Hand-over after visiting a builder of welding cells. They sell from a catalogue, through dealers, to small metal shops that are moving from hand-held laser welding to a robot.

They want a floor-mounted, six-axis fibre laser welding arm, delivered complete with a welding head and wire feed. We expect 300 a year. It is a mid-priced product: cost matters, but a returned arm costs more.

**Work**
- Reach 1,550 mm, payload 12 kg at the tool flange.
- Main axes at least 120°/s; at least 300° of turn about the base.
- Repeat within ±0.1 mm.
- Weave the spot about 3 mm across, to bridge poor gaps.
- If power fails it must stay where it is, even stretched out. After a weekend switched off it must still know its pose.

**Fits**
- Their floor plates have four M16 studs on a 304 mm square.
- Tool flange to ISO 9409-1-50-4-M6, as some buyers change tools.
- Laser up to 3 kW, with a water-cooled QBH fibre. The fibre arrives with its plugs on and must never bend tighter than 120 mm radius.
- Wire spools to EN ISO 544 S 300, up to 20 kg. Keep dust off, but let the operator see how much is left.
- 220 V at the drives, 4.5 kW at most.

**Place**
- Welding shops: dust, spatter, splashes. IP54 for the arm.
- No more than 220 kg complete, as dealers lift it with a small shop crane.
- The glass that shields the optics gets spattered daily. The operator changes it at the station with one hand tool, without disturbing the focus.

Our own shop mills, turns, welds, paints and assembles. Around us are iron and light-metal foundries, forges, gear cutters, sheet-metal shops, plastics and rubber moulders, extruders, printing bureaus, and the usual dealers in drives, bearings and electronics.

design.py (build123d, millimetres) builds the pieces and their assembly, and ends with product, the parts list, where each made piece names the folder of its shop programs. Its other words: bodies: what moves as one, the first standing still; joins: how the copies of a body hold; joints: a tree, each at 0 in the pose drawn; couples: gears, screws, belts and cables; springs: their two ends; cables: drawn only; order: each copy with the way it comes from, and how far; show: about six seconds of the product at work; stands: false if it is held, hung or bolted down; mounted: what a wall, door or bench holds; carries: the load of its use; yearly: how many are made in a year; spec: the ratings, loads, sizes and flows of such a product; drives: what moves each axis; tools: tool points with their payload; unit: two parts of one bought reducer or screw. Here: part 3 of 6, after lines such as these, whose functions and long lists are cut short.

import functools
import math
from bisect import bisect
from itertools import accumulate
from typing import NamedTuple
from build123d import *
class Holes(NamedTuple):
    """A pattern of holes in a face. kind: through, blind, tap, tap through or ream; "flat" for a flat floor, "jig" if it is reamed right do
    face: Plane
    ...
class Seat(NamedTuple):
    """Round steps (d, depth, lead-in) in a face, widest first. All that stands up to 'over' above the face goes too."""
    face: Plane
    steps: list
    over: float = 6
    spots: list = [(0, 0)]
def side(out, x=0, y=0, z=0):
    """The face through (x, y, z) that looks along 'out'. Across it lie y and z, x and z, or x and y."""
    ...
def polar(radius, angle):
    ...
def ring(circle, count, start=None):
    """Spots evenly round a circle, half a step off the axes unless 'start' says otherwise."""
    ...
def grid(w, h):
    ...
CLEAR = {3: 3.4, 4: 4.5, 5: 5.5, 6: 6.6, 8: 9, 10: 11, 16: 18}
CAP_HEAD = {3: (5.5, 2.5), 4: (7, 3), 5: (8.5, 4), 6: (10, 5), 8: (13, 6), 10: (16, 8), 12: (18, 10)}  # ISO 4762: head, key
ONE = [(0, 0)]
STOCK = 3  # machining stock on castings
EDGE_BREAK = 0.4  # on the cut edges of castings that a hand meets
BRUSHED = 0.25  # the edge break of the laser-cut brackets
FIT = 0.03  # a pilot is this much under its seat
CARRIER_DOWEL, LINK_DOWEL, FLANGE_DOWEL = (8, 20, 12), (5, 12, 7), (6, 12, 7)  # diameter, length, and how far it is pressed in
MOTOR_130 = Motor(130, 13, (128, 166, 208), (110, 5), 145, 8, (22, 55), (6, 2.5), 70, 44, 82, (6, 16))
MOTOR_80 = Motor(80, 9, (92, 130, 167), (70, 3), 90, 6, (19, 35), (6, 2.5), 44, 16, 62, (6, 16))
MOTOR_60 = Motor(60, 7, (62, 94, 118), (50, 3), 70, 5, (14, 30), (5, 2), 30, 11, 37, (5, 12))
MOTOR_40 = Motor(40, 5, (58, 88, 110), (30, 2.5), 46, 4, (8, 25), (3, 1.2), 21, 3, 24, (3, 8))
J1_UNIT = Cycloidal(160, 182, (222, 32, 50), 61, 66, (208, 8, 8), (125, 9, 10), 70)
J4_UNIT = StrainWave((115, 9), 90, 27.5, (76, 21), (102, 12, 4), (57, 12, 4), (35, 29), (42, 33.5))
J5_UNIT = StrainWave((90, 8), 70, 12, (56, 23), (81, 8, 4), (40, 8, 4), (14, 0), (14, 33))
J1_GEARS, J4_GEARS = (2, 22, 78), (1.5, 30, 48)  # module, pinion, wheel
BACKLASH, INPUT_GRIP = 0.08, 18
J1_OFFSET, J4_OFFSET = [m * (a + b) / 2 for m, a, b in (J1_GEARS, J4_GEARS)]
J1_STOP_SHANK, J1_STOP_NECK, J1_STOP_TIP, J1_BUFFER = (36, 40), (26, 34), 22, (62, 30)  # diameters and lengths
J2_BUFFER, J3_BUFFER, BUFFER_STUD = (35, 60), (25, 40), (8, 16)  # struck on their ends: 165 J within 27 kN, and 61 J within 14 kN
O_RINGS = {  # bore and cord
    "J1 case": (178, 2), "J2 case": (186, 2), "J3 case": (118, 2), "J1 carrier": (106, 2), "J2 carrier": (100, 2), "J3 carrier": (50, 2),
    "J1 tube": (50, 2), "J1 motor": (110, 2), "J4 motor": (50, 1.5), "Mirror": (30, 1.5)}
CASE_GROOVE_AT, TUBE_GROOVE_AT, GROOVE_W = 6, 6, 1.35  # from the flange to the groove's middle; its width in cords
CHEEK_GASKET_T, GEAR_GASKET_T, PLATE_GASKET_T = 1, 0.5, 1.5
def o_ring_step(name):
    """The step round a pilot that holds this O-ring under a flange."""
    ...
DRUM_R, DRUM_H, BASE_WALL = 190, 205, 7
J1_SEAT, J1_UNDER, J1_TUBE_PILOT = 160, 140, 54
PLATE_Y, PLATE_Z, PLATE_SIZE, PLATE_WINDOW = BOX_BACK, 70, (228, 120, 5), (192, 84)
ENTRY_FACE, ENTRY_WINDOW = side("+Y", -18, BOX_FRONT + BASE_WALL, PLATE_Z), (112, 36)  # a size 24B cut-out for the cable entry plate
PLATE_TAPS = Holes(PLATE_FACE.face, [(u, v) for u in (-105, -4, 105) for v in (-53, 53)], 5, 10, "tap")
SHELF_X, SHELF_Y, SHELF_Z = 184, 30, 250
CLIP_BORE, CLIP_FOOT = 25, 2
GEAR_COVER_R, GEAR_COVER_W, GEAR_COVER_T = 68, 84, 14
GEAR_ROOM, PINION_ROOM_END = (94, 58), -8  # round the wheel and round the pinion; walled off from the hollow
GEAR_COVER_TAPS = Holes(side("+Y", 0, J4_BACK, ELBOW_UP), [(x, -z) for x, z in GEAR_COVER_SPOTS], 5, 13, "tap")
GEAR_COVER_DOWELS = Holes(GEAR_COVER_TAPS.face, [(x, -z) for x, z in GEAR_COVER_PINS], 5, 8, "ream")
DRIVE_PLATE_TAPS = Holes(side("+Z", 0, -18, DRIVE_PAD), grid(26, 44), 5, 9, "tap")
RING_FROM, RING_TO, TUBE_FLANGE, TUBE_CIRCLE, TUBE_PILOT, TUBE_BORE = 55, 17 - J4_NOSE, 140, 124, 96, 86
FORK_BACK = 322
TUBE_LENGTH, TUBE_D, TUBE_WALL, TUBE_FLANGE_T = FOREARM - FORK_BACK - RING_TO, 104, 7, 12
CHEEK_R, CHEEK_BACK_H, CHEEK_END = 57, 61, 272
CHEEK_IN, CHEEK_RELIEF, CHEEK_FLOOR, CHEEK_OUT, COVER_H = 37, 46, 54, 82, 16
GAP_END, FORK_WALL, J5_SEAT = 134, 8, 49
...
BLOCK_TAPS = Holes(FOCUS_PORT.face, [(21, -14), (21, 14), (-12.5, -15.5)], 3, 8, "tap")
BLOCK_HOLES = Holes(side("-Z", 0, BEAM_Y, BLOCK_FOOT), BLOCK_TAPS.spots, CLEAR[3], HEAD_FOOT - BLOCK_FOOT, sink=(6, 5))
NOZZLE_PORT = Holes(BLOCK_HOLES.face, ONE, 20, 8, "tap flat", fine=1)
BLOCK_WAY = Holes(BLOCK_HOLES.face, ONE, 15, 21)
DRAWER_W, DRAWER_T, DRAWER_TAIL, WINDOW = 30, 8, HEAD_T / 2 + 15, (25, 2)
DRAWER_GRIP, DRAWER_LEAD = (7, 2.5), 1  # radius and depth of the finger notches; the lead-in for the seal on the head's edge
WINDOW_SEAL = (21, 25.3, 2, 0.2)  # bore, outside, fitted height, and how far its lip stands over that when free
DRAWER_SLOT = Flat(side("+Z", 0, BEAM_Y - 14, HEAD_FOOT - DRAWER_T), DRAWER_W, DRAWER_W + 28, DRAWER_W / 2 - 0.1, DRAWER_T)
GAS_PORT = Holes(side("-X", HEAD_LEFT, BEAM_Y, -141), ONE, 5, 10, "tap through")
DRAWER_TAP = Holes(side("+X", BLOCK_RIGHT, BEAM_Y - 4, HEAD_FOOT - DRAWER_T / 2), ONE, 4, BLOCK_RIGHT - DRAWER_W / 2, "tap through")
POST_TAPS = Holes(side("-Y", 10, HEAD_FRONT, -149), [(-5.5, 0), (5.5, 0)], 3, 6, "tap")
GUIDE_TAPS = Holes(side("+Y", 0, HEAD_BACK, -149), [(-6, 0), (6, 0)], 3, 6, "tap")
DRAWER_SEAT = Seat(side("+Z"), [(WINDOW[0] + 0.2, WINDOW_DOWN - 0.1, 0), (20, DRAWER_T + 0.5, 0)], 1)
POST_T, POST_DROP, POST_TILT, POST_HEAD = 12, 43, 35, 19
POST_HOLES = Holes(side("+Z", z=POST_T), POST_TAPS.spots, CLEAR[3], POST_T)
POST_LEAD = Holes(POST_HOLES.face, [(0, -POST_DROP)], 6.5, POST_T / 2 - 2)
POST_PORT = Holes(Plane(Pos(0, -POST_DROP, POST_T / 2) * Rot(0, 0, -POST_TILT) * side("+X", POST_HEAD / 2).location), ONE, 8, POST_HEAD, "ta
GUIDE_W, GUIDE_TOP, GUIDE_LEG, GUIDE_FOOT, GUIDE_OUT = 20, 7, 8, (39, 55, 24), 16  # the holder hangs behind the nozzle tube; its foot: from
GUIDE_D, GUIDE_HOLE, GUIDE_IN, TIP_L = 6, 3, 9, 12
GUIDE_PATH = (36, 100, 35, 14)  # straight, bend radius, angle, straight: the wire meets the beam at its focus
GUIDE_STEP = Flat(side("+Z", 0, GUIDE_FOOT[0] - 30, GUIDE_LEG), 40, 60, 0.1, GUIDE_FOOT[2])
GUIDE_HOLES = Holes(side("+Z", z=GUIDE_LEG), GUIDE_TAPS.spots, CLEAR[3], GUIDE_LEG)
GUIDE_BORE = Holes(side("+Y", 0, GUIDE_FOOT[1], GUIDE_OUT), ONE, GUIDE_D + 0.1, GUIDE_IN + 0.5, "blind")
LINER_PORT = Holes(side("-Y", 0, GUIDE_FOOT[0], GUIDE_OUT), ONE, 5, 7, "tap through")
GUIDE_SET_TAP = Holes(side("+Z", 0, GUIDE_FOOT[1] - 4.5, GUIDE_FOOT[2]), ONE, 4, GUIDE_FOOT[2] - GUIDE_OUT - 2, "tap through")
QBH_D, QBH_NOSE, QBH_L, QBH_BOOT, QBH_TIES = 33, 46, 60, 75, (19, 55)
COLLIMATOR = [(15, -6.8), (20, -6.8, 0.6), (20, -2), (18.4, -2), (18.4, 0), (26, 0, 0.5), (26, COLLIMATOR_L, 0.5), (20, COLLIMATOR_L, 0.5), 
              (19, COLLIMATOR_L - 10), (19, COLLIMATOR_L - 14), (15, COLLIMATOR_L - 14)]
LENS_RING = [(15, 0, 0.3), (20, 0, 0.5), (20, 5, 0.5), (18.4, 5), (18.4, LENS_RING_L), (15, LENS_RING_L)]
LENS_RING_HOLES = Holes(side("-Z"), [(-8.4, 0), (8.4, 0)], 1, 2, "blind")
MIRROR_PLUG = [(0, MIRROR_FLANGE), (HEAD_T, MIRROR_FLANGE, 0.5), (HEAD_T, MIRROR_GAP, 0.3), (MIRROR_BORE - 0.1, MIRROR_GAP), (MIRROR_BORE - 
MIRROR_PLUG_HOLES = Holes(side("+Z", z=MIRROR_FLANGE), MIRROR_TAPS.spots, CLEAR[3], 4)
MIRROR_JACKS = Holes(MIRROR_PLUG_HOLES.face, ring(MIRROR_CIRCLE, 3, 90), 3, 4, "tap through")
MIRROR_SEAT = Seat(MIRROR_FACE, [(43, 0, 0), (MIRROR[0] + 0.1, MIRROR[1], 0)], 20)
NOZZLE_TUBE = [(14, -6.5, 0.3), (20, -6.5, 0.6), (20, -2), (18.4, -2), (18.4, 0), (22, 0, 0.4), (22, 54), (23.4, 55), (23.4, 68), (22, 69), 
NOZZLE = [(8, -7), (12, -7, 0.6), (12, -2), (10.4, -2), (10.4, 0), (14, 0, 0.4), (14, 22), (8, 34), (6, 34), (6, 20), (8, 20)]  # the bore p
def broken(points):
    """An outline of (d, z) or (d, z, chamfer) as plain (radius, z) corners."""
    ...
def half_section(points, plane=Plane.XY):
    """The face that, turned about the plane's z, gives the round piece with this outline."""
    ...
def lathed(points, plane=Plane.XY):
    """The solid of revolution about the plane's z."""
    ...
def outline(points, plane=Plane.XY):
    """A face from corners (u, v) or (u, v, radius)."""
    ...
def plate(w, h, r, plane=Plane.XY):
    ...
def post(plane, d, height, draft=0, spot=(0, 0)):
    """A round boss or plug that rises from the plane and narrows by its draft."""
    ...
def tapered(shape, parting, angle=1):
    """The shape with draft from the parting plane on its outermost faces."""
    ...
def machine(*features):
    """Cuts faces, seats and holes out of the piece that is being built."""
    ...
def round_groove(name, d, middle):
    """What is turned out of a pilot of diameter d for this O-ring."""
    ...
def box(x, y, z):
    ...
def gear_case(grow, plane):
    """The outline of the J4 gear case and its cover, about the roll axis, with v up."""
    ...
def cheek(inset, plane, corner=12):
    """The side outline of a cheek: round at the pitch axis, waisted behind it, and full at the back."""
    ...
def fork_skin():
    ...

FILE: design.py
@functools.cache
def fork_cores():
    """The gap between the cheeks, and the rooms of cheeks and motor."""
    with BuildPart() as gap:
        with BuildSketch(Plane.XY.offset(-90)):
            with Locations((0, GAP_END - 130)):
                RectangleRounded(2 * CHEEK_RELIEF, 260, 36)
        extrude(amount=180)
        for way in (1, -1):
            add(post(side("+X", way * 60), 2 * CHEEK_R + 1, way * (CHEEK_IN + 0.5 - 60)), mode=Mode.SUBTRACT)
    with BuildPart() as rooms:
        for out, way in (("-X", -1), ("+X", 1)):
            extrude(cheek(FORK_WALL + 5, side(out, way * CHEEK_FLOOR), 8), 60)
            for spot in COVER_SPOTS[4:]:
                add(post(side(out, way * (CHEEK_FLOOR - 1)), 14, 70, 0, spot), mode=Mode.SUBTRACT)
        add(box((J5_MOTOR - STOCK, -50), (BELT_CENTRES - 52, CHEEK_END), (-60, 60)), mode=Mode.SUBTRACT)
        extrude(plate(80, 68, 4, side("-X", 60, BELT_CENTRES + 7)), 130)  # window for the motor
        extrude(plate(CHEEK_END - GAP_END - 22, 2 * CHEEK_R - 16, 10, side("+X", J5_MOTOR + 18, (CHEEK_END + GAP_END) / 2 - 2)), 88)
        add(post(side("+X", -70), J5_UNIT.body - 2 * STOCK, 140))
        add(lathed([(0, CHEEK_END - 30), (76, CHEEK_END - 30), (92, CHEEK_END, 8), (TUBE_PILOT - 8, FORK_BACK + 45), (0, FORK_BACK + 45)], side("+Y")))
        loft([plate(w, 2 * CHEEK_BACK_H - 26, r, side("+Y", y=CHEEK_END + y)) for w, r, y in ((142, 18, -6), (136, 26, 8), (114, 42, 25))], ruled=True)
    return [gap.part, rooms.part]


def make_fork():
    with BuildPart() as fork:
        add(fork_skin())
        for core in fork_cores():
            add(core, mode=Mode.SUBTRACT)
        machine(*CHEEK_FACES, *CHEEK_SEATS, *CHEEK_TAPS, *COVER_TAPS, MOTOR_PLATE_SEAT, MOTOR_PLATE_TAPS, FORK_SEAT, FORK_TAPS, FORK_SLOT)
        machine(WRIST_SOCKET_TAPS, FORK_ZERO)
    return fork.part


def cheek_cover_hollow():
    """With a boss left at each screw."""
    with BuildPart() as hollow:
        loft([cheek(inset, Plane.XY.offset(z), 8) for inset, z in ((11, -2), (11.5, 6), (17, 10), (26, COVER_H - 4))], ruled=True)
        for spot in COVER_SPOTS:
            add(post(Plane.XY.offset(COVER_H), 19, -20, 2, spot), mode=Mode.SUBTRACT)
    return hollow.part


@functools.cache
def cheek_cover_casting():
    with BuildPart() as cover:
        loft([cheek(inset, Plane.XY.offset(z), 11) for inset, z in ((1.5, -2), (2, 5))], ruled=True)
        loft([cheek(inset, Plane.XY.offset(z), 11) for inset, z in ((2, 5), (5, 10.5), (12, 14.5), (24, COVER_H))])
        add(cheek_cover_hollow(), mode=Mode.SUBTRACT)
        for u, v in COVER_SPOTS:  # recesses for the heads
            with BuildSketch(Plane.XY.offset(COVER_SEAT + 0.6)):
                with Locations(Pos(u, v) * Rot(0, 0, math.degrees(math.atan2(v, u if u < CHEEK_R else 0))) * Pos(8, 0)):
                    SlotCenterToCenter(16, 10)
            extrude(amount=COVER_H, taper=-3, mode=Mode.SUBTRACT)
    return cover.part


def make_cheek_cover():
    with BuildPart() as cover:
        add(cheek_cover_casting())
        machine(COVER_FOOT, COVER_HOLES)
    return cover.part


@functools.cache
def wrist_skin():
    with BuildPart() as skin:
        half = WRIST_SIDE - 0.3
        extrude(outline([(-half, COLLAR_FROM - 2), (half, COLLAR_FROM - 2), (half - 2, HOOD_TOP, 19), (2 - half, HOOD_TOP, 19)], Plane.XZ), HOOD_DEPTH / 2, both=True, taper=1)
        fillet([e for e in skin.edges() if abs(e.center().Y) > HOOD_DEPTH / 2 - 0.1 and e.center().Z > COLLAR_FROM], 17)
        add(tapered(post(side("+X", -WRIST_SIDE - STOCK), 2 * WRIST_HUB_R, 2 * (WRIST_SIDE + STOCK)), Plane.XZ))
        with BuildPart() as collar:
            add(tapered(lathed([(0, COLLAR_TO - STOCK), (COLLAR_D, COLLAR_TO - STOCK), (COLLAR_D, COLLAR_FROM, 1.5), (0, COLLAR_FROM + 0.5)]), Plane.XZ))
            with BuildPart() as skirt:
                add(lathed([(0, COLLAR_FROM - 1), (COLLAR_D - 1, COLLAR_FROM - 1), (COLLAR_D - 2, -46), (70, -30), (0, -30)]))
                add(tapered(box((-WRIST_SIDE, WRIST_SIDE), (-50, 50), (-70, 0)), Plane.XZ), mode=Mode.INTERSECT)
        for pad in ZERO_PADS:
            extrude(plate(11, 11, 2.5, pad.offset(-22)), 22, taper=1.3)
    return skin.part


@functools.cache
def wrist_core():
    with BuildPart() as core:
        extrude(plate(53, HOOD_DEPTH - 17, 10, side("+Z", 2, 0, COLLAR_TO + 22)), HOOD_TOP - COLLAR_TO - 29)
        fillet(core.edges().group_by(Axis.Z)[-1], 9)
        add(post(Plane.XY.offset(COLLAR_TO - 35), 57, 62) & box((-24.5, 40), (-40, 40), (-120, 0)))
        add(post(side("+X", 20), 45, 50))
    return core.part


def make_wrist_body():
    with BuildPart() as wrist:
        add(wrist_skin())
        add(wrist_core(), mode=Mode.SUBTRACT)
        machine(WRIST_LEFT, WRIST_RIGHT, WRIST_HOLES, TRUNNION_TAPS, WRIST_FOOT, WRIST_TAPS, *WRIST_ZEROS)
    return wrist.part


# ---------------------------------------------------------------- gears
def teeth(module, count):
    """Involute teeth of 20 degrees, one of them on +x. The blank gives them their tips."""
    pitch = module * count / 2
    base, tip, root = pitch * math.cos(math.radians(20)), pitch + 1.1 * module, pitch - 1.25 * module
    roll = lambda r: math.degrees(math.sqrt(max(r * r / base / base - 1, 0)) - math.acos(min(base / r, 1)))
    half = lambda r: 90 / count - math.degrees(BACKLASH / 2 / pitch) + roll(pitch) - roll(r)
    low = root + 0.3 * module
    flank = [(root, half(low) + math.degrees(0.22 * module / root))] + [(r := low + (tip - low) * k / 5, half(r)) for k in range(6)]
    edges = []
    for k in range(count):
        up, down, onward = [[Vector(polar(r, 360 * (k + step) / count + way * a)) for r, a in flank] for step, way in ((0, -1), (0, 1), (1, -1))]
        edges += [Edge.make_spline(up), Edge.make_three_point_arc(up[-1], polar(tip, 360 * k / count), down[-1]), Edge.make_spline(down[::-1]),
                  Edge.make_three_point_arc(down[0], polar(root, 360 * (k + 0.5) / count), onward[0])]
    return Solid.extrude(Face(Wire(edges)).translate((0, 0, -10)), (0, 0, 80))


def keyway(motor, start, end):
    """A DIN 6885 keyway toward +x, for this motor's shaft."""
    return box((0, motor.shaft[0] / 2 + motor.key[1] + 0.3), (-motor.key[0] / 2, motor.key[0] / 2), (start, end))


def make_j1_centre_gear():
    with BuildPart() as gear:
        revolve(half_section(J1_WHEEL), Axis.Z)
        add(teeth(J1_GEARS[0], J1_GEARS[2]), mode=Mode.INTERSECT)
        machine(J1_WHEEL_HOLES)
    return gear.part


def make_j1_pinion():
    with BuildPart() as pinion:
        revolve(half_section(J1_PINION), Axis.Z)
        add(teeth(*J1_GEARS[:2]), mode=Mode.INTERSECT)
        add(keyway(MOTOR_130, -1, J1_PINION_L + 1), mode=Mode.SUBTRACT)
    return pinion.part


def make_j4_gear():
    with BuildPart() as gear:
        revolve(half_section(J4_WHEEL), Axis.Z)
        add(teeth(J4_GEARS[0], J4_GEARS[2]), mode=Mode.INTERSECT)
        machine(J4_WHEEL_HOLES)
    return gear.part

def make_j4_pinion():
    with BuildPart() as pinion:
        revolve(half_section(J4_PINION), Axis.Z)
        add(teeth(*J4_GEARS[:2]), mode=Mode.INTERSECT)
        add(keyway(MOTOR_60, -1, J4_PINION_L + 1), mode=Mode.SUBTRACT)
        machine(J4_PINION_TAP)
    return pinion.part


# ---------------------------------------------------------------- turned pieces
def turned(points, *features):
    """A piece from the lathe, with the holes that are drilled in it afterwards."""
    with BuildPart() as piece:
        revolve(half_section(points), Axis.Z)
        machine(*features)
    return piece.part


def make_end_washer():
    return turned(END_WASHER)


def make_j1_cable_tube():
    with BuildPart() as tube:
        revolve(half_section(J1_TUBE), Axis.Z)
        add(round_groove("J1 tube", J1_TUBE_PILOT, TUBE_GROOVE_AT), mode=Mode.SUBTRACT)
        machine(J1_TUBE_HOLES)
    return tube.part


def make_j1_stop_pin():
    return turned(J1_STOP_PIN, J1_STOP_TAP)


def make_j4_output_ring():
    root, start, width = SNAP_GROOVE
    with BuildPart() as output:
        revolve(half_section(OUTPUT_RING), Axis.Z)
        revolve(half_section([(root, start), (SNAP_RING[0], start), (SNAP_RING[0], start + width), (root, start + width)]), Axis.Z, mode=Mode.SUBTRACT)
        machine(RING_HOLES, RING_TUBE_TAPS, RING_TAPS, RING_SLOT, RING_ZERO, J4_STOP_TAP)
    return output.part


def make_j4_cable_tube():
    return turned(J4_TUBE, J4_TUBE_HOLES)


TUBE_END = [(TUBE_BORE, 17), (TUBE_BORE, -3), (TUBE_PILOT - 2 * FIT, -3, 0.5), (TUBE_PILOT - 2 * FIT, 0), (TUBE_FLANGE, 0, 0.5), (TUBE_FLANGE, TUBE_FLANGE_T, EDGE_BREAK), (TUBE_D + 7, TUBE_FLANGE_T),
            (TUBE_D + 7, TUBE_FLANGE_T + 4), (TUBE_D + 4, TUBE_FLANGE_T + 10)]


def forearm_tube_body():
    """Waisted between two flanges, each with a pilot."""
    near = broken(TUBE_END)
    far = [(r, TUBE_LENGTH - z) for r, z in near]
    with BuildPart() as tube:
        with BuildSketch(Plane.XZ):
            with BuildLine():
                Polyline(*near)
                ThreePointArc(near[-1], (TUBE_D / 2 - 2, TUBE_LENGTH / 2), far[-1])
                Polyline(*far[::-1], (TUBE_BORE / 2 + 3, TUBE_LENGTH - 30), (TUBE_D / 2 - 2 - TUBE_WALL, TUBE_LENGTH / 2), (TUBE_BORE / 2 + 3, 30), near[0])
            make_face()
        revolve(axis=Axis.Z)
    return tube.part


def make_forearm_tube():
    with BuildPart() as tube:
        add(forearm_tube_body())
        machine(*TUBE_HOLES, *TUBE_DOWELS)
    return tube.part


def make_trunnion():
    root, start, width = CIRCLIP_GROOVE
    with BuildPart() as trunnion:
        revolve(half_section(TRUNNION), Axis.Z)
        revolve(half_section([(root, start), (32, start), (32, start + width), (root, start + width)]), Axis.Z, mode=Mode.SUBTRACT)
        machine(TRUNNION_HOLES)
    return trunnion.part


def make_bearing_housing():
    return turned(BEARING_HOUSING, BEARING_HOUSING_HOLES, LEAD_CLIP_TAP)


def make_j6_motor_adapter():
    return turned(MOTOR_ADAPTER, ADAPTER_HOLES, ADAPTER_TAPS)


def make_tool_flange():
    return turned(FLANGE, FLANGE_SINKS, FLANGE_HOLES, FLANGE_TAPS, FLANGE_PIN, FLANGE_ZERO)


# ---------------------------------------------------------------- plates
def make_j4_gear_cover():
    with BuildPart() as cover:
        extrude(gear_case(0, Plane.XY).rotate(Axis.Z, 180), GEAR_COVER_T)
        machine(GEAR_COVER_HOLES, GEAR_COVER_PIN_HOLE, GEAR_COVER_PIN_SLOT, GEAR_COVER_SEAL, GLAND_TAP, J4_MOTOR_SEAT, J4_MOTOR_TAPS, J4_PORT)
    return cover.part


def gear_cover_gasket_blank():
    with BuildSketch() as blank:
        add(gear_case(0, Plane.XY).rotate(Axis.Z, 180))
        Circle(GEAR_ROOM[0] / 2, mode=Mode.SUBTRACT)
        with Locations((0, J4_OFFSET)):
            Circle(GEAR_ROOM[1] / 2, mode=Mode.SUBTRACT)
        with Locations(*GEAR_COVER_TAPS.spots, *GEAR_COVER_DOWELS.spots):
            Circle(CLEAR[5] / 2, mode=Mode.SUBTRACT)
    return blank.face()


def make_gear_cover_gasket():
    with BuildPart() as gasket:
        extrude(gear_cover_gasket_blank(), GEAR_GASKET_T)
    return gasket.part


def cheek_gasket_blank():
    with BuildSketch() as blank:
        add(cheek(1.5, Plane.XY, 11))
        add(cheek(FORK_WALL + 5, Plane.XY, 8), mode=Mode.SUBTRACT)
        with Locations(*COVER_SPOTS[4:]):
            Circle(6)
        with Locations(*COVER_SPOTS):
            Circle(CLEAR[4] / 2, mode=Mode.SUBTRACT)
    return blank.face()


def make_cheek_gasket():
    with BuildPart() as gasket:
        extrude(cheek_gasket_blank(), CHEEK_GASKET_T)
    return gasket.part


def motor_plate_blank():
    with BuildSketch() as blank:
        with Locations((7, 0)):
            RectangleRounded(MOTOR_PLATE_SEAT.w - 3, MOTOR_PLATE_SEAT.h - 2, 9)
        Circle(MOTOR_60.pilot[0] / 2 + 0.15, mode=Mode.SUBTRACT)
        with Locations(*MOTOR_PLATE_SPOTS):  # slots that tension the belt
            SlotCenterToCenter(3, CLEAR[5], mode=Mode.SUBTRACT)
    return blank.face()


def make_j5_motor_plate():
    with BuildPart() as piece:
        extrude(motor_plate_blank(), PLATE_T)
        machine(MOTOR_PLATE_TAPPED)
    return piece.part


def connector_plate_blank():
    with BuildSketch() as blank:
        RectangleRounded(*PLATE_SIZE[:2], 6)
        with Locations(*PLATE_TAPS.spots):
            Circle(CLEAR[5] / 2 + 0.15, mode=Mode.SUBTRACT)
        with Locations(*SOCKETS):  # cut-outs for size 10B bulkhead housings
            RectangleRounded(35, 65, 3, mode=Mode.SUBTRACT)
        with Locations(USER_SOCKET):
            Circle(10.2, mode=Mode.SUBTRACT)
        with Locations(*AIR_PORTS):
            Circle(7.2, mode=Mode.SUBTRACT)
    return blank.face()


def make_connector_plate():
    with BuildPart() as piece:
        extrude(connector_plate_blank(), PLATE_SIZE[2])
        machine(SOCKET_TAPS, BOARD_TAPS, EARTH_TAP)
    return piece.part


def plate_gasket_blank():
    with BuildSketch() as blank:
        RectangleRounded(*PLATE_SIZE[:2], 6)
        RectangleRounded(PLATE_WINDOW[0] + 4, PLATE_WINDOW[1] + 6, 5, mode=Mode.SUBTRACT)
        with Locations(*PLATE_TAPS.spots):
            Circle(CLEAR[5] / 2, mode=Mode.SUBTRACT)
    return blank.face()


def make_plate_gasket():
    with BuildPart() as gasket:
        extrude(plate_gasket_blank(), PLATE_GASKET_T)
    return gasket.part


def make_battery_board():
    with BuildPart() as board:
        with BuildSketch():
            RectangleRounded(*BOARD_SIZE[:2], 2)
            with Locations(*BOARD_SPOTS):
                Circle(BOARD_HOLE / 2, mode=Mode.SUBTRACT)
            with Locations(*CELL_PEGS):
                Circle(CELL_PEG / 2, mode=Mode.SUBTRACT)
        extrude(amount=BOARD_SIZE[2])
    return board.part


def brush(sheet):
    """Breaks the square edges round a flat or bent sheet."""
    beside = {}
    for face in sheet.faces():
        for edge in face.outer_wire().edges():
            beside.setdefault(edge, []).append(face.normal_at(edge @ 0.5))
    chamfer([edge for edge, normals in beside.items() if normals[0].get_angle(normals[-1]) > 45], BRUSHED)


def drive_plate_blank():
    with BuildSketch() as blank:
        nose = -RING_TO - DRIVE_PLATE_TAPS.face.origin.Y
        left, right, front, back = DRIVE_X - 39, DRIVE_X + 39, DRIVE_Y - 48, DRIVE_Y + 48
        add(outline([(-22, nose, 3), (22, nose, 3), (22, -30, 20), (right, front - 10, 10), (right, back, 6), (left, back, 6), (left, front + 20, 10), (-22, 60, 10)]))
        with Locations(*DRIVE_PLATE_TAPS.spots, *[(DRIVE_X + u, DRIVE_Y + v) for u, v in DRIVE_SPOTS]):
            Circle(CLEAR[5] / 2 + 0.15, mode=Mode.SUBTRACT)
    return blank.face()


def make_wire_drive_plate():
    with BuildPart() as piece:
        extrude(drive_plate_blank(), PLATE_T)
        brush(piece)
    return piece.part


def bent_strap(strap):
    corners = []
    for k, (angle, length) in enumerate(strap.wings):
        under, upper = (STRAP_R + STRAP_T, STRAP_R) if angle > 0 else (STRAP_R, STRAP_R + STRAP_T)
        end = [(length, 0), (length, STRAP_T)]
        if angle:
            end = [(0, 0, under), *end, (STRAP_T * math.tan(math.radians(angle / 2)), STRAP_T, upper)]
        corners += [(*tuple((strap.wing(k) * Pos(0, along, up)).position)[1:], *radius) for along, up, *radius in (end if k else end[::-1])]
    with BuildPart() as piece:
        extrude(outline(corners, side("+X", -STRAP_W / 2)), STRAP_W)
        fillet([e for e in piece.edges().filter_by(GeomType.LINE) if abs(e.length - STRAP_T) < 0.01], STRAP_CORNER)
        brush(piece)
        machine(strap.holes, *strap.taps)
    return piece.part


def make_hose_holder():
    return bent_strap(HOLDER)


def make_hose_saddle():
    return bent_strap(SADDLE)


def make_hose_outrigger():
    return bent_strap(OUTRIGGER)


# ---------------------------------------------------------------- spool holder
def upright(height, inward=0):
    """The x and z of the bracket's leaning upright, on its outer face or so far inside it."""
    lean = math.radians(BRACKET_LEAN)
    return BRACKET_KNEE - height * math.tan(lean) - inward / math.cos(lean), SHELF_Z + height


def make_spool_bracket():
    t, top = BRACKET_T, SHELF_Z + BRACKET_H
    tip = upright(BRACKET_H)[0] + BRACKET_ARM
    with BuildPart() as bracket:
        extrude(outline([(BRACKET_FOOT, SHELF_Z), (*upright(0), BEND_R + t), (*upright(BRACKET_H - t), BEND_R), (tip, top - t), (tip, top),
                         (*upright(BRACKET_H, t), BEND_R + t), (*upright(t, t), BEND_R), (BRACKET_FOOT, SHELF_Z + t)], side("-Y", y=SHELF_Y + BRACKET_W / 2)), BRACKET_W)
        fillet(bracket.edges().filter_by(Axis.Z).group_by(Axis.X)[-1], 20)
        brush(bracket)
        machine(*BRACKET_HOLES, CONDUIT_TAP)
    return bracket.part


def gusset_blank():
    (foot, height), t, clip = GUSSET, BRACKET_T, BEND_R + 2
    corner = Vector(upright(t, t))
    points = [corner + (-foot, 0), corner + (-clip, 0), Vector(upright(t + clip, t)), Vector(upright(t + height, t)), Vector(upright(t + height, t + 5)), corner + (-foot, 5)]
    return outline([((p - corner).X, (p - corner).Y) for p in points])


def make_spool_gusset():
    with BuildPart() as gusset:
        extrude(gusset_blank(), PLATE_T)
    return gusset.part


def make_spool_axle():
    return turned(SPOOL_AXLE, AXLE_TAPS)


def make_spool_hub():
    return turned(SPOOL_HUB)


def make_spool_nut():
    return turned(SPOOL_NUT)


def make_drag_spring():
    wire, outside, fitted, _ = DRAG_SPRING
    return turned([(outside - 2 * wire, 0), (outside, 0), (outside, fitted), (outside - 2 * wire, fitted)])


def shell_section(depth, wall, corner, draft, rim=SHELL_RIM):
    """A formed shell that stands on its rim, as radius and height."""
    mouth_r, slope = SHELL_D / 2, math.tan(math.radians(draft))
    return outline([(rim / 2, 0), (rim / 2, wall), (mouth_r + wall - wall * slope, wall, 1), (mouth_r + wall - (depth + wall) * slope, depth + wall, corner + wall), (0, depth + wall),
                    (0, depth), (mouth_r - depth * slope, depth, corner), (mouth_r, 0, 1 + wall)], Plane.XZ)


def make_spool_dish():
    with BuildPart() as dish:
        revolve(shell_section(DISH_DEPTH, DISH_T, *DISH_CORNER), Axis.Z)
        machine(*DISH_HOLES)
    return dish.part


def make_spool_cover():
    with BuildPart() as cover:
        revolve(shell_section(COVER_DEPTH, COVER_T, *COVER_CORNER), Axis.Z)
        machine(WIRE_OUTLET, SPOOL_COVER_HOLES)
    return cover.part


# ---------------------------------------------------------------- laser head
def round_nosed(radius, length, corner):
    """An outline that is round about the origin and runs on toward -y."""
    with BuildSketch() as shape:
        Circle(radius)
        with Locations((0, -length / 2)):
            Rectangle(2 * radius, length)
        fillet(shape.vertices().group_by(Axis.Y)[0], corner)
    return shape.face()


def head_adapter_outline():
    with BuildSketch() as shape:
        Circle(ADAPTER_R)
        add(outline([(HEAD_LEFT, 0), (HEAD_LEFT, HEAD_BACK, 2), (ADAPTER_R, HEAD_BACK, 2), (ADAPTER_R, 0)]))
        fillet([v for v in shape.vertices() if abs(v.X - HEAD_LEFT) < 0.01 and -ADAPTER_R < v.Y < 0], 10)
    return shape.face()


def make_head_adapter():
    with BuildPart() as adapter:
        extrude(head_adapter_outline().translate((0, 0, ADAPTER_FOOT)), ADAPTER_TOP - ADAPTER_FOOT, dir=(0, 0, 1))
        machine(HEAD_ADAPTER_SEAT, HEAD_ADAPTER_HOLES, HEAD_ADAPTER_PIN, HEAD_ADAPTER_TAPS, HEAD_DOWELS, COUPLING_TAP)
    return adapter.part


def make_head_body():
    with BuildPart() as head:
        extrude(outline(HEAD_OUTLINE, side("-Y", y=HEAD_BACK)), HEAD_T)
        chamfer(head.edges().filter_by(Axis.X).group_by(Axis.Z)[0].sort_by(Axis.Y)[0], DRAWER_LEAD)
        machine(CAMERA_PORT, FIBRE_PORT, FOCUS_PORT, *BEAM_WAYS, WOBBLE_PORT, WOBBLE_TAPS, MIRROR_PORT, MIRROR_TAPS)
        machine(*WATER_PORTS, *WATER_WAYS, HEAD_HOLES, HEAD_PIN_HOLE, HEAD_PIN_SLOT, DISPLAY_TAPS, BLOCK_TAPS)
    return head.part


def make_display_case():
    w, h, t = DISPLAY_CASE
    with BuildPart() as case:
        extrude(plate(w, h, 3, side("+Z", 0, -DISPLAY_DOWN)), t)
        with Locations(*[Pos(0, way * h / 2 - DISPLAY_DOWN, t) * Rot(45, 0, 0) for way in (1, -1)]):  # bevels at top and foot
            Box(w, DISPLAY_BEVEL * math.sqrt(2), DISPLAY_BEVEL * math.sqrt(2), mode=Mode.SUBTRACT)
        machine(DISPLAY_POCKET, DISPLAY_WINDOW, DISPLAY_NOTCH, DISPLAY_HOLES)
    return case.part


def make_window_block():
    with BuildPart() as block:
        add(box((HEAD_LEFT, BLOCK_RIGHT), (HEAD_FRONT, HEAD_BACK), (BLOCK_FOOT, HEAD_FOOT)))
        machine(DRAWER_SLOT, BLOCK_HOLES, NOZZLE_PORT, BLOCK_WAY, GAS_PORT, DRAWER_TAP, POST_TAPS, GUIDE_TAPS)
    return block.part


def drawer_outline():
    radius, depth = DRAWER_GRIP
    with BuildSketch() as shape:
        add(round_nosed(DRAWER_W / 2 - 0.05, DRAWER_TAIL, 2))
        with Locations(*[(way * (DRAWER_W / 2 + radius - depth), 8.5 - DRAWER_TAIL) for way in (1, -1)]):
            Circle(radius, mode=Mode.SUBTRACT)
    return shape.face()


def make_window_drawer():
    with BuildPart() as drawer:
        extrude(drawer_outline(), 0.1 - DRAWER_T)
        machine(DRAWER_SEAT)
    return drawer.part


def post_outline():
    with BuildSketch() as shape:
        RectangleRounded(21, 11, 2)
        with Locations((0, -POST_DROP / 2)):
            Rectangle(10, POST_DROP)
        with Locations((0, -POST_DROP)):
            RectangleRounded(POST_HEAD, 15, 1.5, rotation=-POST_TILT)
        fillet([v for v in shape.vertices() if abs(abs(v.X) - 5) < 0.01 and v.Y < -1], 2.8)
    return shape.face()


def make_lamp_post():
    with BuildPart() as piece:
        extrude(post_outline(), POST_T)
        machine(POST_HOLES, POST_LEAD, POST_PORT)
    return piece.part


def guide_holder_outline():
    return plate(GUIDE_W, GUIDE_TOP + GUIDE_FOOT[1], 2, side("+Z", 0, (GUIDE_FOOT[1] - GUIDE_TOP) / 2))


def make_wire_guide_holder():
    with BuildPart() as holder:
        extrude(guide_holder_outline(), GUIDE_FOOT[2])
        machine(GUIDE_STEP, GUIDE_HOLES, GUIDE_BORE, LINER_PORT, GUIDE_SET_TAP)
    return holder.part


def bent_path(first, radius, angle, last):
    """A straight along z, a bend toward +x, and a straight."""
    with BuildLine(Plane.XZ) as path:
        start = Line((0, 0), (0, first))
        bend = JernArc(start @ 1, start % 1, radius, -angle)
        Line(bend @ 1, bend @ 1 + (bend % 1) * last)
    return path.wire()


def bent_tube(path, d, bore):
    with BuildPart() as tube:
        with BuildSketch():
            Circle(d / 2)
            Circle(bore / 2, mode=Mode.SUBTRACT)
        sweep(path=bent_path(*path))
    return tube.part


def path_end(first, radius, angle, last):
    """Where a bent path ends, with z along it."""
    return Pos(radius, 0, first) * Rot(0, angle, 0) * Pos(-radius, 0, last)


TIP_TAP = Holes(Plane(path_end(*GUIDE_PATH)), ONE, 4, 6.5, "tap")


def make_wire_guide():
    with BuildPart() as guide:
        add(bent_tube(GUIDE_PATH, GUIDE_D, GUIDE_HOLE))
        machine(TIP_TAP)
    return guide.part


def make_collimator_tube():
    return turned(COLLIMATOR)


def make_lens_ring():
    return turned(LENS_RING, LENS_RING_HOLES)


def make_mirror_holder():
    return turned(MIRROR_PLUG, MIRROR_SEAT, MIRROR_PLUG_HOLES, MIRROR_JACKS)


def make_nozzle_tube():
    return turned(NOZZLE_TUBE)


def make_nozzle():
    return turned(NOZZLE)


# ---------------------------------------------------------------- bought: servo motors
def motor_section(motor, width, z):
    """The motor's square with its corners cleared for the flange screws."""
    with BuildSketch() as shape:
        RectangleRounded(width, width, width * 0.08)
        with PolarLocations(motor.circle / 2 + 20, 4, 45):
            SlotCenterToCenter(40, CAP_HEAD[motor.screw][0] + 2, mode=Mode.SUBTRACT)
    return shape.face().translate((0, 0, z))

def motor_plug(motor, which):
    """Where the power (0) or the encoder lead (1) leaves the motor, with z along the lead."""
    reach, at = ((motor.frame / 2 + motor.plug, motor.ends[0] * 0.86), (motor.cap / 2 + motor.plug * 0.4, (motor.ends[1] + motor.ends[2]) / 2))[which]
    return side("-Y", 0, -reach, -at)


def sunk_screws(spots, z, end, head):
    """Screw heads that stand on level z in the motor being built, in notches that run out at its end."""
    for u, v in spots:
        add(post(side("-Z", u, v, z), 1.5 * head, z - end), mode=Mode.SUBTRACT)
        add(post(side("-Z", u, v, z), head, 0.7 * head))
        extrude(hexagon(0.5 * head, side("-Z", u, v, z - 0.3 * head)), head, mode=Mode.SUBTRACT)


def make_motor_stator(motor):
    frame, length, d = motor.frame, motor.ends[0], motor.shaft[0]
    with BuildPart() as stator:
        extrude(plate(frame, frame, frame * 0.1), -motor.flange)
        extrude(motor_section(motor, frame - 2, -motor.flange), motor.flange - length)
        add(lathed([(0, 0), (motor.pilot[0] - FIT, 0), (motor.pilot[0] - FIT, motor.pilot[1], 0.5), (0, motor.pilot[1])]))
        for turn in (0, 90, 180, 270):  # grooves of the drawn case
            for x in (-0.22 * frame, 0.22 * frame):
                add(box((x - frame / 70, x + frame / 70), (frame * 0.485 - 1, frame), (-length * 0.76, -motor.flange - 2)).rotate(Axis.Z, turn), mode=Mode.SUBTRACT)
        extrude(plate(frame * 0.28, length * 0.26, 2, motor_plug(motor, 0).offset(-motor.plug * 0.7)), -motor.plug * 0.3 - 2)
        add(post(motor_plug(motor, 0), frame * 0.15, -motor.plug))
        if motor is MOTOR_80:  # earth stud
            add(lathed([(0, -1), (9, -1), (9, 2), (4, 2), (4, 6, 0.5), (0, 6)], side("+Y", 0, frame / 2 - 1, -length * 0.9)))
        add(lathed([(0, 10), (d + 4.1, 10), (d + 4.1, -motor.flange - 3), (motor.rotor + 1, -motor.flange - 3), (motor.rotor + 1, -length), (0, -length)]), mode=Mode.SUBTRACT)
        machine(Holes(Plane.XY, ring(motor.circle, 4), CLEAR[motor.screw], motor.flange - 1))
    return stator.part


def make_motor_brake(motor):
    start, end, d = -motor.ends[0], -motor.ends[1], motor.shaft[0]
    with BuildPart() as brake:
        extrude(motor_section(motor, motor.frame * 0.9, start), end - start)
        sunk_screws(grid(motor.frame * 0.82, motor.frame * 0.46), start - motor.frame * 0.05, end, motor.frame * 0.065)
        add(lathed([(0, start), (d + 0.1, start), (d + 0.1, start - 8), (motor.rotor + 1, start - 8), (motor.rotor + 1, start - 13), (d + 1, start - 13), (d + 1, end), (0, end)]), mode=Mode.SUBTRACT)
    return brake.part


def make_motor_encoder(motor):
    start, end = -motor.ends[1], -motor.ends[2]
    with BuildPart() as encoder:
        extrude(plate(motor.cap, motor.cap, motor.frame * 0.14, Plane.XY.offset(start)), end - start)
        fillet(encoder.edges().group_by(Axis.Z)[0], motor.frame * 0.03)
        sunk_screws(grid(motor.cap * 0.87, motor.cap * 0.4), (start + end) / 2 + 4, end, motor.cap * 0.08)
        if motor is MOTOR_80:  # blanking ring of the second lead entry
            add(lathed([(7, -1), (13, -1), (13, 2, 0.5), (7, 2)], side("+X", motor.cap / 2, 0, end + 11)))
        add(post(motor_plug(motor, 1), motor.frame * 0.13, -motor.plug * 0.4 - 1))
        add(post(Plane.XY.offset(start), motor.frame * 0.45, (end - start) * 0.7), mode=Mode.SUBTRACT)
    return encoder.part


def shaft_tap(motor):
    return Holes(side("+Z", z=motor.shaft[1]), ONE, *motor.end_screw, "blind flat")


def make_motor_rotor(motor):
    """Shaft with its key, magnet drum, brake disc and code disc."""
    (d, length), front, back, end = motor.shaft, -motor.flange - 3.5, -motor.ends[0], -motor.ends[1]
    collar = SHAFT_COLLAR if motor is MOTOR_130 else motor.pilot[1]
    with BuildPart() as rotor:
        revolve(half_section([(0, length), (d - 0.01, length, 0.6), (d - 0.01, collar), (d + 4, collar), (d + 4, front), (motor.rotor, front), (motor.rotor, back + 0.5), (d, back + 0.5),
                              (d, back - 8.3), (motor.rotor, back - 8.3), (motor.rotor, back - 12.7), (d, back - 12.7), (d, end - 5), (motor.frame * 0.4, end - 5),
                              (motor.frame * 0.4, end - 6), (0, end - 6)]), Axis.Z)
        extrude(plate(motor.key[0] - 0.02, length * 0.58, motor.key[0] / 2 - 0.1, side("+X", z=length * 0.66)), d / 2 + motor.key[1])
        machine(shaft_tap(motor))
    return rotor.part


# ---------------------------------------------------------------- bought: reducers
def cycloidal_levels(unit):
    """The core that the main bearings sit on, the ring of pins, and the heights of the two bearings."""
    return unit.output - 14, unit.body - 14, (unit.flange[1] - 4, unit.flange[1] + 4), (unit.spigot - 9, unit.spigot - 1)


def make_cycloidal_case(unit, o_ring):
    wide, start, end = unit.flange
    _, pins, low, _ = cycloidal_levels(unit)
    with BuildPart() as case:
        revolve(half_section([(unit.output + 0.6, 5), (unit.body, 5, 1), (unit.body, start), (wide, start, 1), (wide, end, 0.5), (unit.body - FIT, end), (unit.body - FIT, unit.spigot, 0.8),
                              (pins, unit.spigot), (pins, low[0]), (unit.output + 0.6, low[0])]), Axis.Z)
        add(round_groove(o_ring, unit.body, end + CASE_GROOVE_AT), mode=Mode.SUBTRACT)
        machine(Holes(side("-Z", z=start), ring(*unit.case_holes[:2]), CLEAR[unit.case_holes[2]], end - start - 0.9))
    return case.part


def make_cycloidal_bearings(unit):
    core, pins, *levels = cycloidal_levels(unit)
    with BuildPart() as bearings:
        for start, end in levels:
            revolve(half_section([(core + 0.1, start, 0.5), (pins, start), (pins, end), (core + 0.1, end, 0.5)]), Axis.Z)
    return bearings.part


def make_cycloidal_discs(unit):
    """Two lobed discs, half a turn apart."""
    core, pins, low, high = cycloidal_levels(unit)
    thick = (high[0] - low[1] - 1.5) / 2
    with BuildPart() as discs:
        for k, way in enumerate((1, -1)):
            with BuildSketch(Plane.XY.offset(low[1] + 0.5 + k * (thick + 0.5))):
                with Locations((way * 1.2, 0)):
                    Circle(pins / 2 - 1.5)
                    with PolarLocations(pins / 2, 39, 90 - way * 90):
                        Circle(3.6, mode=Mode.SUBTRACT)
                Circle(core / 2 - 12, mode=Mode.SUBTRACT)
            extrude(amount=thick)
    return discs.part


def cycloidal_taps(unit):
    circle, count, size = unit.output_holes
    return Holes(side("-Z"), ring(circle, count), size, 2 * size if size > 8 else 15, "blind flat")


def carrier_pin_hole(unit):
    return Holes(side("-Z"), [(unit.output_holes[0] / 2, 0)], CARRIER_DOWEL[0], CARRIER_DOWEL[2], "blind flat")


def make_cycloidal_carrier(unit, o_ring):
    """Grease passes through its middle, inside the O-ring's groove."""
    core, _, low, high = cycloidal_levels(unit)
    (outside, deep, _), inside, hollow = o_ring_step(o_ring), O_RINGS[o_ring][0], unit.bore + 0.2
    bore = [(88, unit.length), (88, 59), (hollow, 59), (hollow, 15), (78, 15), (78, 9), (56, 9), (56, 2), (102, 2), (102, 0)] if unit is J1_UNIT else [(hollow, unit.length), (hollow, 0)]
    bore += [(inside, 0), (inside, deep), (outside, deep), (outside, 0)]
    with BuildPart() as carrier:
        revolve(half_section([(unit.output - FIT, 0, 0.6), (unit.output - FIT, low[0] - 0.1), (core, low[0] - 0.1), (core, low[1]), (core - 24, low[1]), (core - 24, high[0]), (core, high[0]),
                              (core, high[1] + 0.1), (unit.output - 4, high[1] + 0.1), (unit.output - 4, unit.length, 1), *bore]), Axis.Z)
        machine(cycloidal_taps(unit), carrier_pin_hole(unit))
    return carrier.part


J1_HUB_TAPS = Holes(side("+Z", z=J1_WHEEL_Z - J1_SEAT), J1_WHEEL_HOLES.spots, 5, 9, "blind flat")


def make_j1_input_hub():
    top = J1_WHEEL_Z - J1_SEAT
    return turned([(56, 9.1), (77.8, 9.1), (77.8, 14.9), (J1_UNIT.bore, 14.9), (J1_UNIT.bore, 59.3), (86, 59.3), (86, top), (62 - FIT, top), (62 - FIT, top + 6, 0.5), (56, top + 6)], J1_HUB_TAPS)


def make_input_gear(unit, motor, face, socket):
    """The reducer's input shaft, bored and keyed for a motor whose face stands so far from the output. An end screw draws it on."""
    tip, top = face - motor.shaft[1], face - motor.pilot[1] - 2
    with BuildPart() as gear:
        revolve(half_section([(11, 21), (unit.bore, 21, 1), (unit.bore, tip - 5), (socket, tip - 5, 1), (socket, top, 1.2), (motor.shaft[0], top, 0.5), (motor.shaft[0], tip),
                              (CLEAR[6], tip), (CLEAR[6], tip - INPUT_GRIP), (11, tip - INPUT_GRIP)]), Axis.Z)
        add(keyway(motor, tip, top + 1), mode=Mode.SUBTRACT)
    return gear.part


def wave_levels(unit):
    """The flexible cup's diameter, and the heights of its mouth and of the output's underside."""
    return unit.output[0] - 8, max(5 - unit.depth, -12), unit.output[1] - 12


def make_wave_housing(unit):
    (wide, thick), (output, top) = unit.flange, unit.output
    cup, low, high = wave_levels(unit)
    top, body = top - (1 if unit is J4_UNIT else 3.5), unit.body - FIT
    with BuildPart() as housing:
        revolve(half_section([(unit.shaft[0] + 0.2, -unit.depth), (body, -unit.depth, 0.8), (body, 0), (wide, 0, 0.4), (wide, thick, 0.4), (body, thick), (body, top, 0.8), (output + 0.2, top),
                              (output + 0.2, high - 0.2), (cup + 0.6, high - 0.2), (cup + 0.6, low - 0.5), (unit.shaft[0] + 0.2, low - 0.5)]), Axis.Z)
        machine(Holes(side("+Z", z=thick), ring(*unit.case_holes[:2]), CLEAR[unit.case_holes[2]], thick - 0.9))
    return housing.part


def wave_taps(unit):
    return Holes(side("+Z", z=unit.output[1]), ring(*unit.output_holes[:2]), unit.output_holes[2], 9.5, "blind flat")


def make_wave_output(unit):
    """The output ring with the flexible cup."""
    (output, top), (cup, low, high) = unit.output, wave_levels(unit)
    middle = [(40, top), (40, top - 2), (unit.shaft[0] + 0.2, top - 2), (unit.shaft[0] + 0.2, high)] if unit is J4_UNIT else [(0, top), (0, high)]
    return turned([(cup - 2, high), (cup - 2, low), (cup, low), (cup, high), (output - FIT, high), (output - FIT, top, 0.5), *middle], wave_taps(unit))


J6_SHAFT_END = MOTOR_40.shaft[1] - 3 - ADAPTER_T
J4_INPUT_TAPS = Holes(side("-Z", z=-J4_UNIT.input_end[1]), J4_WHEEL_HOLES.spots, 3, 5, "blind flat")


def make_wave_generator(unit, motor=None):
    (d, bore), (end, depth), (cup, low, high) = unit.shaft, unit.input_end, wave_levels(unit)
    top = unit.output[1] - 3 if unit is J4_UNIT else high - 1
    tail = [(end - FIT, -depth, 0.5), (end - FIT, -unit.depth - 0.4), (d, -unit.depth - 0.4)] if end > d else [(d - 0.01, -depth, 0.5)]
    with BuildPart() as generator:
        revolve(half_section([(bore, -depth), *tail, (tail[-1][0], low), (cup - 2.2, low), (cup - 2.2, low + 8), (d, low + 8), (d, top), (bore, top)]), Axis.Z)
        if unit is J4_UNIT:
            machine(J4_INPUT_TAPS)
        elif bore:  # the shaft ends on a web, for the end screw
            add(keyway(motor, -depth - 1, J6_SHAFT_END), mode=Mode.SUBTRACT)
            add(lathed([(CLEAR[3], J6_SHAFT_END), (bore + 1, J6_SHAFT_END), (bore + 1, J6_SHAFT_END + 2), (CLEAR[3], J6_SHAFT_END + 2)]))
        else:
            extrude(plate(motor.key[0] - 0.02, 16, 2.4, side("+X", z=10 - depth)), d / 2 + motor.key[1])
    return generator.part


# ---------------------------------------------------------------- bought: belt, bearing, seals and buffers
PULLEY_R = PULLEY_TEETH * BELT_PITCH / (2 * math.pi)


def make_pulley(flanged):
    """HTD 5M. The belt slides on over the one without flanges."""
    low, high = PULLEY_HUB + PULLEY_RIM, PULLEY_HUB + PULLEY_RIM + PULLEY_FACE
    tip, top = 2 * PULLEY_R - 1.15, high + PULLEY_RIM
    rim = [(42, PULLEY_HUB), (42, low), (tip, low), (tip, high), (42, high), (42, top)] if flanged else [(tip, PULLEY_HUB), (tip, top)]
    start, end = (low, high) if flanged else (PULLEY_HUB, top)
    with BuildPart() as pulley:
        revolve(half_section([(14, 0), (27, 0), (27, PULLEY_HUB), *rim, (14, top)]), Axis.Z)
        with BuildSketch(Plane.XY.offset(start)):
            with PolarLocations(tip / 2, PULLEY_TEETH, 180 / PULLEY_TEETH):
                SlotCenterToCenter(1.2, 3.2)
        extrude(amount=end - start, mode=Mode.SUBTRACT)
        add(keyway(MOTOR_60, -1, 30), mode=Mode.SUBTRACT)
        add(post(side("+Y", z=PULLEY_HUB / 2), 4, 20), mode=Mode.SUBTRACT)
    return pulley.part


def make_belt():
    def point(s, out):
        """So far along the pitch line, and so far outside it."""
        lap, wrap = BELT_CENTRES + math.pi * PULLEY_R, math.pi * PULLEY_R
        way, s = (1, s) if s < lap else (-1, s - lap)
        x, y = polar(PULLEY_R + out, 90 - 180 * max(s - BELT_CENTRES, 0) / wrap)
        return BELT_CENTRES / 2 + way * (min(s, BELT_CENTRES) - BELT_CENTRES / 2 + x), way * y

    count = 2 * BELT_CENTRES // BELT_PITCH + PULLEY_TEETH
    with BuildPart() as belt:
        with BuildSketch():
            with Locations((BELT_CENTRES / 2, 0)):
                SlotCenterToCenter(BELT_CENTRES, 2 * PULLEY_R + 2.3)
            add(outline([point((k + 0.5) * BELT_PITCH + u, out) for k in range(count) for u, out in ((-1.6, -0.55), (-0.8, -2.4), (0.8, -2.4), (1.6, -0.55))]), mode=Mode.SUBTRACT)
        extrude(amount=BELT_W / 2, both=True)
    return belt.part


def make_ring(bore, outside, width):
    return turned([(bore, 0), (outside, 0), (outside, width), (bore, width)])


def make_o_ring(bore, cord):
    with BuildPart() as o_ring:
        Torus((bore + cord) / 2, cord / 2)
    return o_ring.part


def make_circlip():
    with BuildPart() as clip:
        with BuildSketch():
            with Locations((-0.6, 0)):
                Circle(17.2)
            Circle(CIRCLIP_GROOVE[0] / 2, mode=Mode.SUBTRACT)
            with Locations((16, 0)):
                Rectangle(8, 3, mode=Mode.SUBTRACT)
        extrude(amount=1.5)
    return clip.part


def make_snap_ring():
    with BuildPart() as snap:
        with BuildSketch():
            Circle(SNAP_RING[0] / 2)
            Circle(SNAP_GROOVE[0] / 2, mode=Mode.SUBTRACT)
            with Locations((SNAP_RING[0] / 2, 0)):
                Rectangle(12, 6, mode=Mode.SUBTRACT)
        extrude(amount=SNAP_RING[1])
    return snap.part


def make_seal(shaft, bore, width):
    """A lip seal, its back on z = 0 and its open side up."""
    return turned([(shaft + 3, 0), (bore, 0), (bore, width, 0.5), (bore - 3, width), (bore - 3, 1.5), (shaft + 6, 1.5), (shaft + 6, width - 2), (shaft + 2, width - 2), (shaft, width - 3.5)])


def make_buffer_ring():
    """Stretched over the stop pin."""
    bore, (d, length) = J1_STOP_TIP - 0.4, J1_BUFFER
    return turned([(bore, 0, 0.5), (d, 0), (d, length, 2), (bore, length)])


def make_stud_buffer(size):
    (d, length), (stud, reach) = size, BUFFER_STUD
    return turned([(0, -reach), (stud, -reach, 0.6), (stud, 0), (d, 0), (d, length, 1), (0, length)])


def make_window_seal():
    """A U of PTFE on a spring, its back pressed into the drawer."""
    bore, outside, high, proud = WINDOW_SEAL
    return turned([(bore, 0), (outside, 0), (outside, high - 0.2), (bore + 1, high + proud), (bore, high + proud), (bore, high - 0.3), (outside - 1.2, high - 0.6), (outside - 1.2, 0.5), (bore, 0.5)])


# ---------------------------------------------------------------- bought: fasteners and fittings
def hexagon(across, plane=Plane.XY):
    return outline(ring(across / math.cos(math.pi / 6), 6), plane)


@functools.cache
def make_cap_screw(d, length):
    head, key = CAP_HEAD[d]
    with BuildPart() as screw:
        revolve(half_section([(0, -length), (d, -length, 0.06 * d), (d, 0), (head, 0), (head, d, 0.08 * d), (0, d)]), Axis.Z)
        extrude(hexagon(key, Plane.XY.offset(d)), -0.55 * d, mode=Mode.SUBTRACT)
    return screw.part


def make_set_screw(d, length):
    with BuildPart() as screw:
        revolve(half_section([(0, -length), (d, -length, 0.12 * d), (d, 0), (0, 0)]), Axis.Z)
        extrude(hexagon(d / 2), -0.5 * d, mode=Mode.SUBTRACT)
    return screw.part


def make_pin(d, length):
    return turned([(0, 0), (d, 0, d / 10), (d, length, d / 10), (0, length)])


def make_stud(d, length):
    return turned([(0, 0), (d, 0, 1), (d, -length, 1), (0, -length)])


def make_nut(d, across, height):
    with BuildPart() as nut:
        extrude(hexagon(across), height)
        edge = min(across * 0.09, height / 4)
        revolve(half_section([(d, 0), (across * 1.17, 0, edge), (across * 1.17, height, edge), (d, height)]), Axis.Z, mode=Mode.INTERSECT)
    return nut.part


def make_lock_nut(d, across, height, overall):
    with BuildPart() as nut:
        add(make_nut(d, across, height))
        revolve(half_section([(d, height), (0.94 * across, height), (0.94 * across, overall, 0.07 * across), (d, overall)]), Axis.Z)
    return nut.part


def make_standoff():
    with BuildPart() as standoff:
        extrude(hexagon(5.5), STANDOFF)
        add(post(Plane.XY, 3, -3))
        add(post(Plane.XY.offset(STANDOFF), 3, -6), mode=Mode.SUBTRACT)
    return standoff.part


def make_eye_bolt():
    """DIN 580 M12."""
    with BuildPart() as eye:
        revolve(half_section([(0, -20.5), (12, -20.5, 1), (12, 0), (30, 0), (30, 4), (18, 10), (0, 10)]), Axis.Z)
        with Locations(Pos(0, 0, 26) * Rot(90, 0, 0)):
            Torus(21, 6)
    return eye.part


def make_grease_nipple():
    with BuildPart() as nipple:
        extrude(hexagon(7), 3)
        revolve(half_section([(0, -5.5), (6, -5.5, 0.5), (6, 3), (4.6, 5), (4.6, 7), (6.5, 8.5), (4, 11), (0, 11)]), Axis.Z)
    return nipple.part


def make_grease_plug():
    with BuildPart() as plug:
        revolve(half_section([(0, -8), (10, -8, 0.6), (10, 0), (14, 0), (14, 3, 0.5), (0, 3)]), Axis.Z)
        extrude(hexagon(5, Plane.XY.offset(3)), -5, mode=Mode.SUBTRACT)
    return plug.part


def make_push_in_elbow(thread):
    """A compact one, for a 6 mm tube that leaves along +y."""
    with BuildPart() as elbow:
        extrude(hexagon(8), 3)
        add(post(Plane.XY.offset(-4), thread, 6.5))
        add(post(Plane.XY.offset(3), 9, 6))
        add(lathed([(0, -5), (10.5, -5, 1.5), (10.5, 14), (7, 14), (7, 15), (11.5, 15), (11.5, 17), (0, 17)], side("+Y", z=8.5)))
        add(post(Plane.XY.offset(-4), 2.6, 13), mode=Mode.SUBTRACT)
        add(post(side("+Y", 0, -2, 8.5), 6, 20), mode=Mode.SUBTRACT)
    return elbow.part


def make_push_in_fitting():
    """M5, for a 6 mm tube."""
    with BuildPart() as fitting:
        extrude(hexagon(10), 6)
        revolve(half_section([(0, -4), (5, -4), (5, 1), (10, 1), (10, 14), (7, 14), (7, 15), (11, 15), (11, 17), (0, 17)]), Axis.Z)
        revolve(half_section([(0, -4), (2.6, -4), (2.6, 4), (6, 4), (6, 17), (0, 17)]), Axis.Z, mode=Mode.SUBTRACT)
    return fitting.part


def make_bulkhead(thread, collar, outside, inside, bore):
    """The body of a panel fitting: its collar on z = 0, its thread down through the panel."""
    return turned([(bore, outside), (collar - 4, outside, 0.8), (collar - 4, 3), (collar, 3, 0.5), (collar, 0), (thread, 0), (thread, -inside, 0.6), (bore, -inside)])


def make_heavy_socket():
    """A size 10B bulkhead housing with its insert and its two locking levers."""
    with BuildPart() as socket:
        extrude(plate(43, 93, 4), 4)
        extrude(plate(40, 71, 5), 28)
        extrude(plate(34, 63, 3), -18)
        extrude(plate(33, 64, 3, Plane.XY.offset(20)), 8, mode=Mode.SUBTRACT)
        for way in (1, -1):
            add(post(side("+X", -SOCKET_LEVERS / 2, way * 14, 14), 6, SOCKET_LEVERS))
            add(post(side("+X", -25, way * 52, 34), 8, 50))
            for x in (-25.5, 23.5):
                extrude(outline([(way * y, z, 3) for y, z in ((7, 7), (24, 7), (58, 30), (55, 41), (7, 38))], side("+X", x)), 2)
        machine(Holes(side("+Z", z=4), SOCKET_SCREWS, CLEAR[4], 3.1))
    return socket.part


def make_cable_entry():
    """A rubber plate with a lip on each side of the wall. Each lead is pushed through a membrane, which closes round it."""
    w, h = ENTRY_WINDOW
    with BuildPart() as entry:
        extrude(plate(w + 10, h + 10, 8), 4)
        extrude(plate(w, h, 4), -BASE_WALL)
        extrude(plate(w + 3, h + 3, 5.5, Plane.XY.offset(-BASE_WALL)), -2)
        for u, v, d in [*MOTOR_LEADS.values(), *USER_LEADS, EARTH_LEAD]:
            add(post(side("-Z", u - ENTRY_FACE.origin.X, v, 4), d, BASE_WALL + 6), mode=Mode.SUBTRACT)
    return entry.part


def make_wrist_socket():
    """Keyed, with two ears. Its plug goes in along +x."""
    with BuildPart() as socket:
        extrude(plate(26, 24, 1), 12)
        extrude(plate(8, 40, 3.5), 3)
        extrude(wrist_plug_section(0.1), 10, mode=Mode.SUBTRACT)
        machine(Holes(side("+Z", z=3), WRIST_SOCKET_TAPS.spots, CLEAR[3], 2.1))
    return socket.part


def wrist_plug_section(play):
    half, top, foot = 10 + play, 10.5 + play, 1.5 - play
    return outline([(-half, foot), (half, foot), (half, top - 2), (half - 2, top), (-half, top)], side("+X", -13))


def make_wrist_plug():
    with BuildPart() as plug:
        extrude(wrist_plug_section(0), 10)
        extrude(wrist_plug_section(0.8), -16)
    return plug.part


COUPLING_SOCKET, COUPLING_PLUG = (-26, 12), 42  # along the coupling, from the middle of its clip


def make_head_socket():
    low, high = COUPLING_SOCKET
    return turned([(0, low), (18, low, 1), (CLIP_BORE, low + 8), (CLIP_BORE, high, 0.5), (19, high), (19, high - 10), (0, high - 10)])


def make_head_plug():
    low = COUPLING_SOCKET[1]
    return turned([(0, low - 10), (18.9, low - 10, 0.5), (18.9, low), (26, low, 0.6), (26, low + 12, 0.6), (22, low + 12), (22, COUPLING_PLUG - 8), (13, COUPLING_PLUG), (0, COUPLING_PLUG)])


def make_cable_tie():
    """Closed round the fibre's boot, with its tail cut off."""
    with BuildPart() as tie:
        with Locations((-QBH_D / 2 - 2.3, 0, 0)):
            Box(4.6, 6.4, 6.2)
        Cylinder(QBH_D / 2 + 1.2, 3.6)
        Cylinder(QBH_D / 2, 7, mode=Mode.SUBTRACT)
    return tie.part


RING_TERMINAL_HOLE = 5.3  # hole in the ring
RING_TERMINAL_B = 9.5  # ring's outer diameter
RING_TERMINAL_T = 1  # ring thickness
RING_TERMINAL_F = 8.3  # from the stud's axis to the sleeve
RING_TERMINAL_H = 13.5  # sleeve length
RING_TERMINAL_BARREL = 5.6  # barrel's outer diameter; its bore is BARREL - 2 T
RING_TERMINAL_BARRELL = 6.2  # barrel length
RING_TERMINAL_SLEEVE = 6.7  # sleeve diameter before crimping


def make_ring_terminal_terminal():
    with BuildPart() as terminal:
        with BuildSketch():
            Circle(RING_TERMINAL_B / 2)
            with Locations((RING_TERMINAL_F / 2 - 0.1, 0)):
                Rectangle(RING_TERMINAL_F - 0.2, 0.85 * RING_TERMINAL_BARREL)  # the neck, which runs into the barrel
            Circle(RING_TERMINAL_HOLE / 2, mode=Mode.SUBTRACT)
        extrude(amount=RING_TERMINAL_T)
        with BuildSketch(Plane.YZ.offset(RING_TERMINAL_F - 0.8)):
            with Locations((0, RING_TERMINAL_BARREL / 2)):
                Circle(RING_TERMINAL_BARREL / 2)
                Circle(RING_TERMINAL_BARREL / 2 - RING_TERMINAL_T, mode=Mode.SUBTRACT)
        extrude(amount=RING_TERMINAL_BARRELL)
    return terminal.part


def make_ring_terminal_sleeve():
    with BuildPart() as sleeve:
        with BuildSketch(Plane.YZ.offset(RING_TERMINAL_F)):
            with Locations((0, RING_TERMINAL_BARREL / 2)):
                Circle(RING_TERMINAL_SLEEVE / 2)
                Circle(RING_TERMINAL_BARREL / 2 + 0.03, mode=Mode.SUBTRACT)
        extrude(amount=RING_TERMINAL_H)
        fillet(sleeve.edges().filter_by(GeomType.CIRCLE).group_by(Axis.X)[-1].sort_by(SortBy.RADIUS)[-1], 0.2)
    return sleeve.part


def make_gland_body():
    with BuildPart() as gland:
        extrude(hexagon(GLAND_ACROSS), GLAND_HEX)
        revolve(half_section([(0, -GLAND_THREAD), (GLAND_TAP.d, -GLAND_THREAD, 0.7), (GLAND_TAP.d, 0.6 * GLAND_H), (0, 0.6 * GLAND_H)]), Axis.Z)
        machine(Seat(side("+Z", z=GLAND_H), [(GLAND_INSERT, GLAND_H - GLAND_HEX, 0), (GLAND_BORE, GLAND_H + GLAND_THREAD, 0)]))
    return gland.part
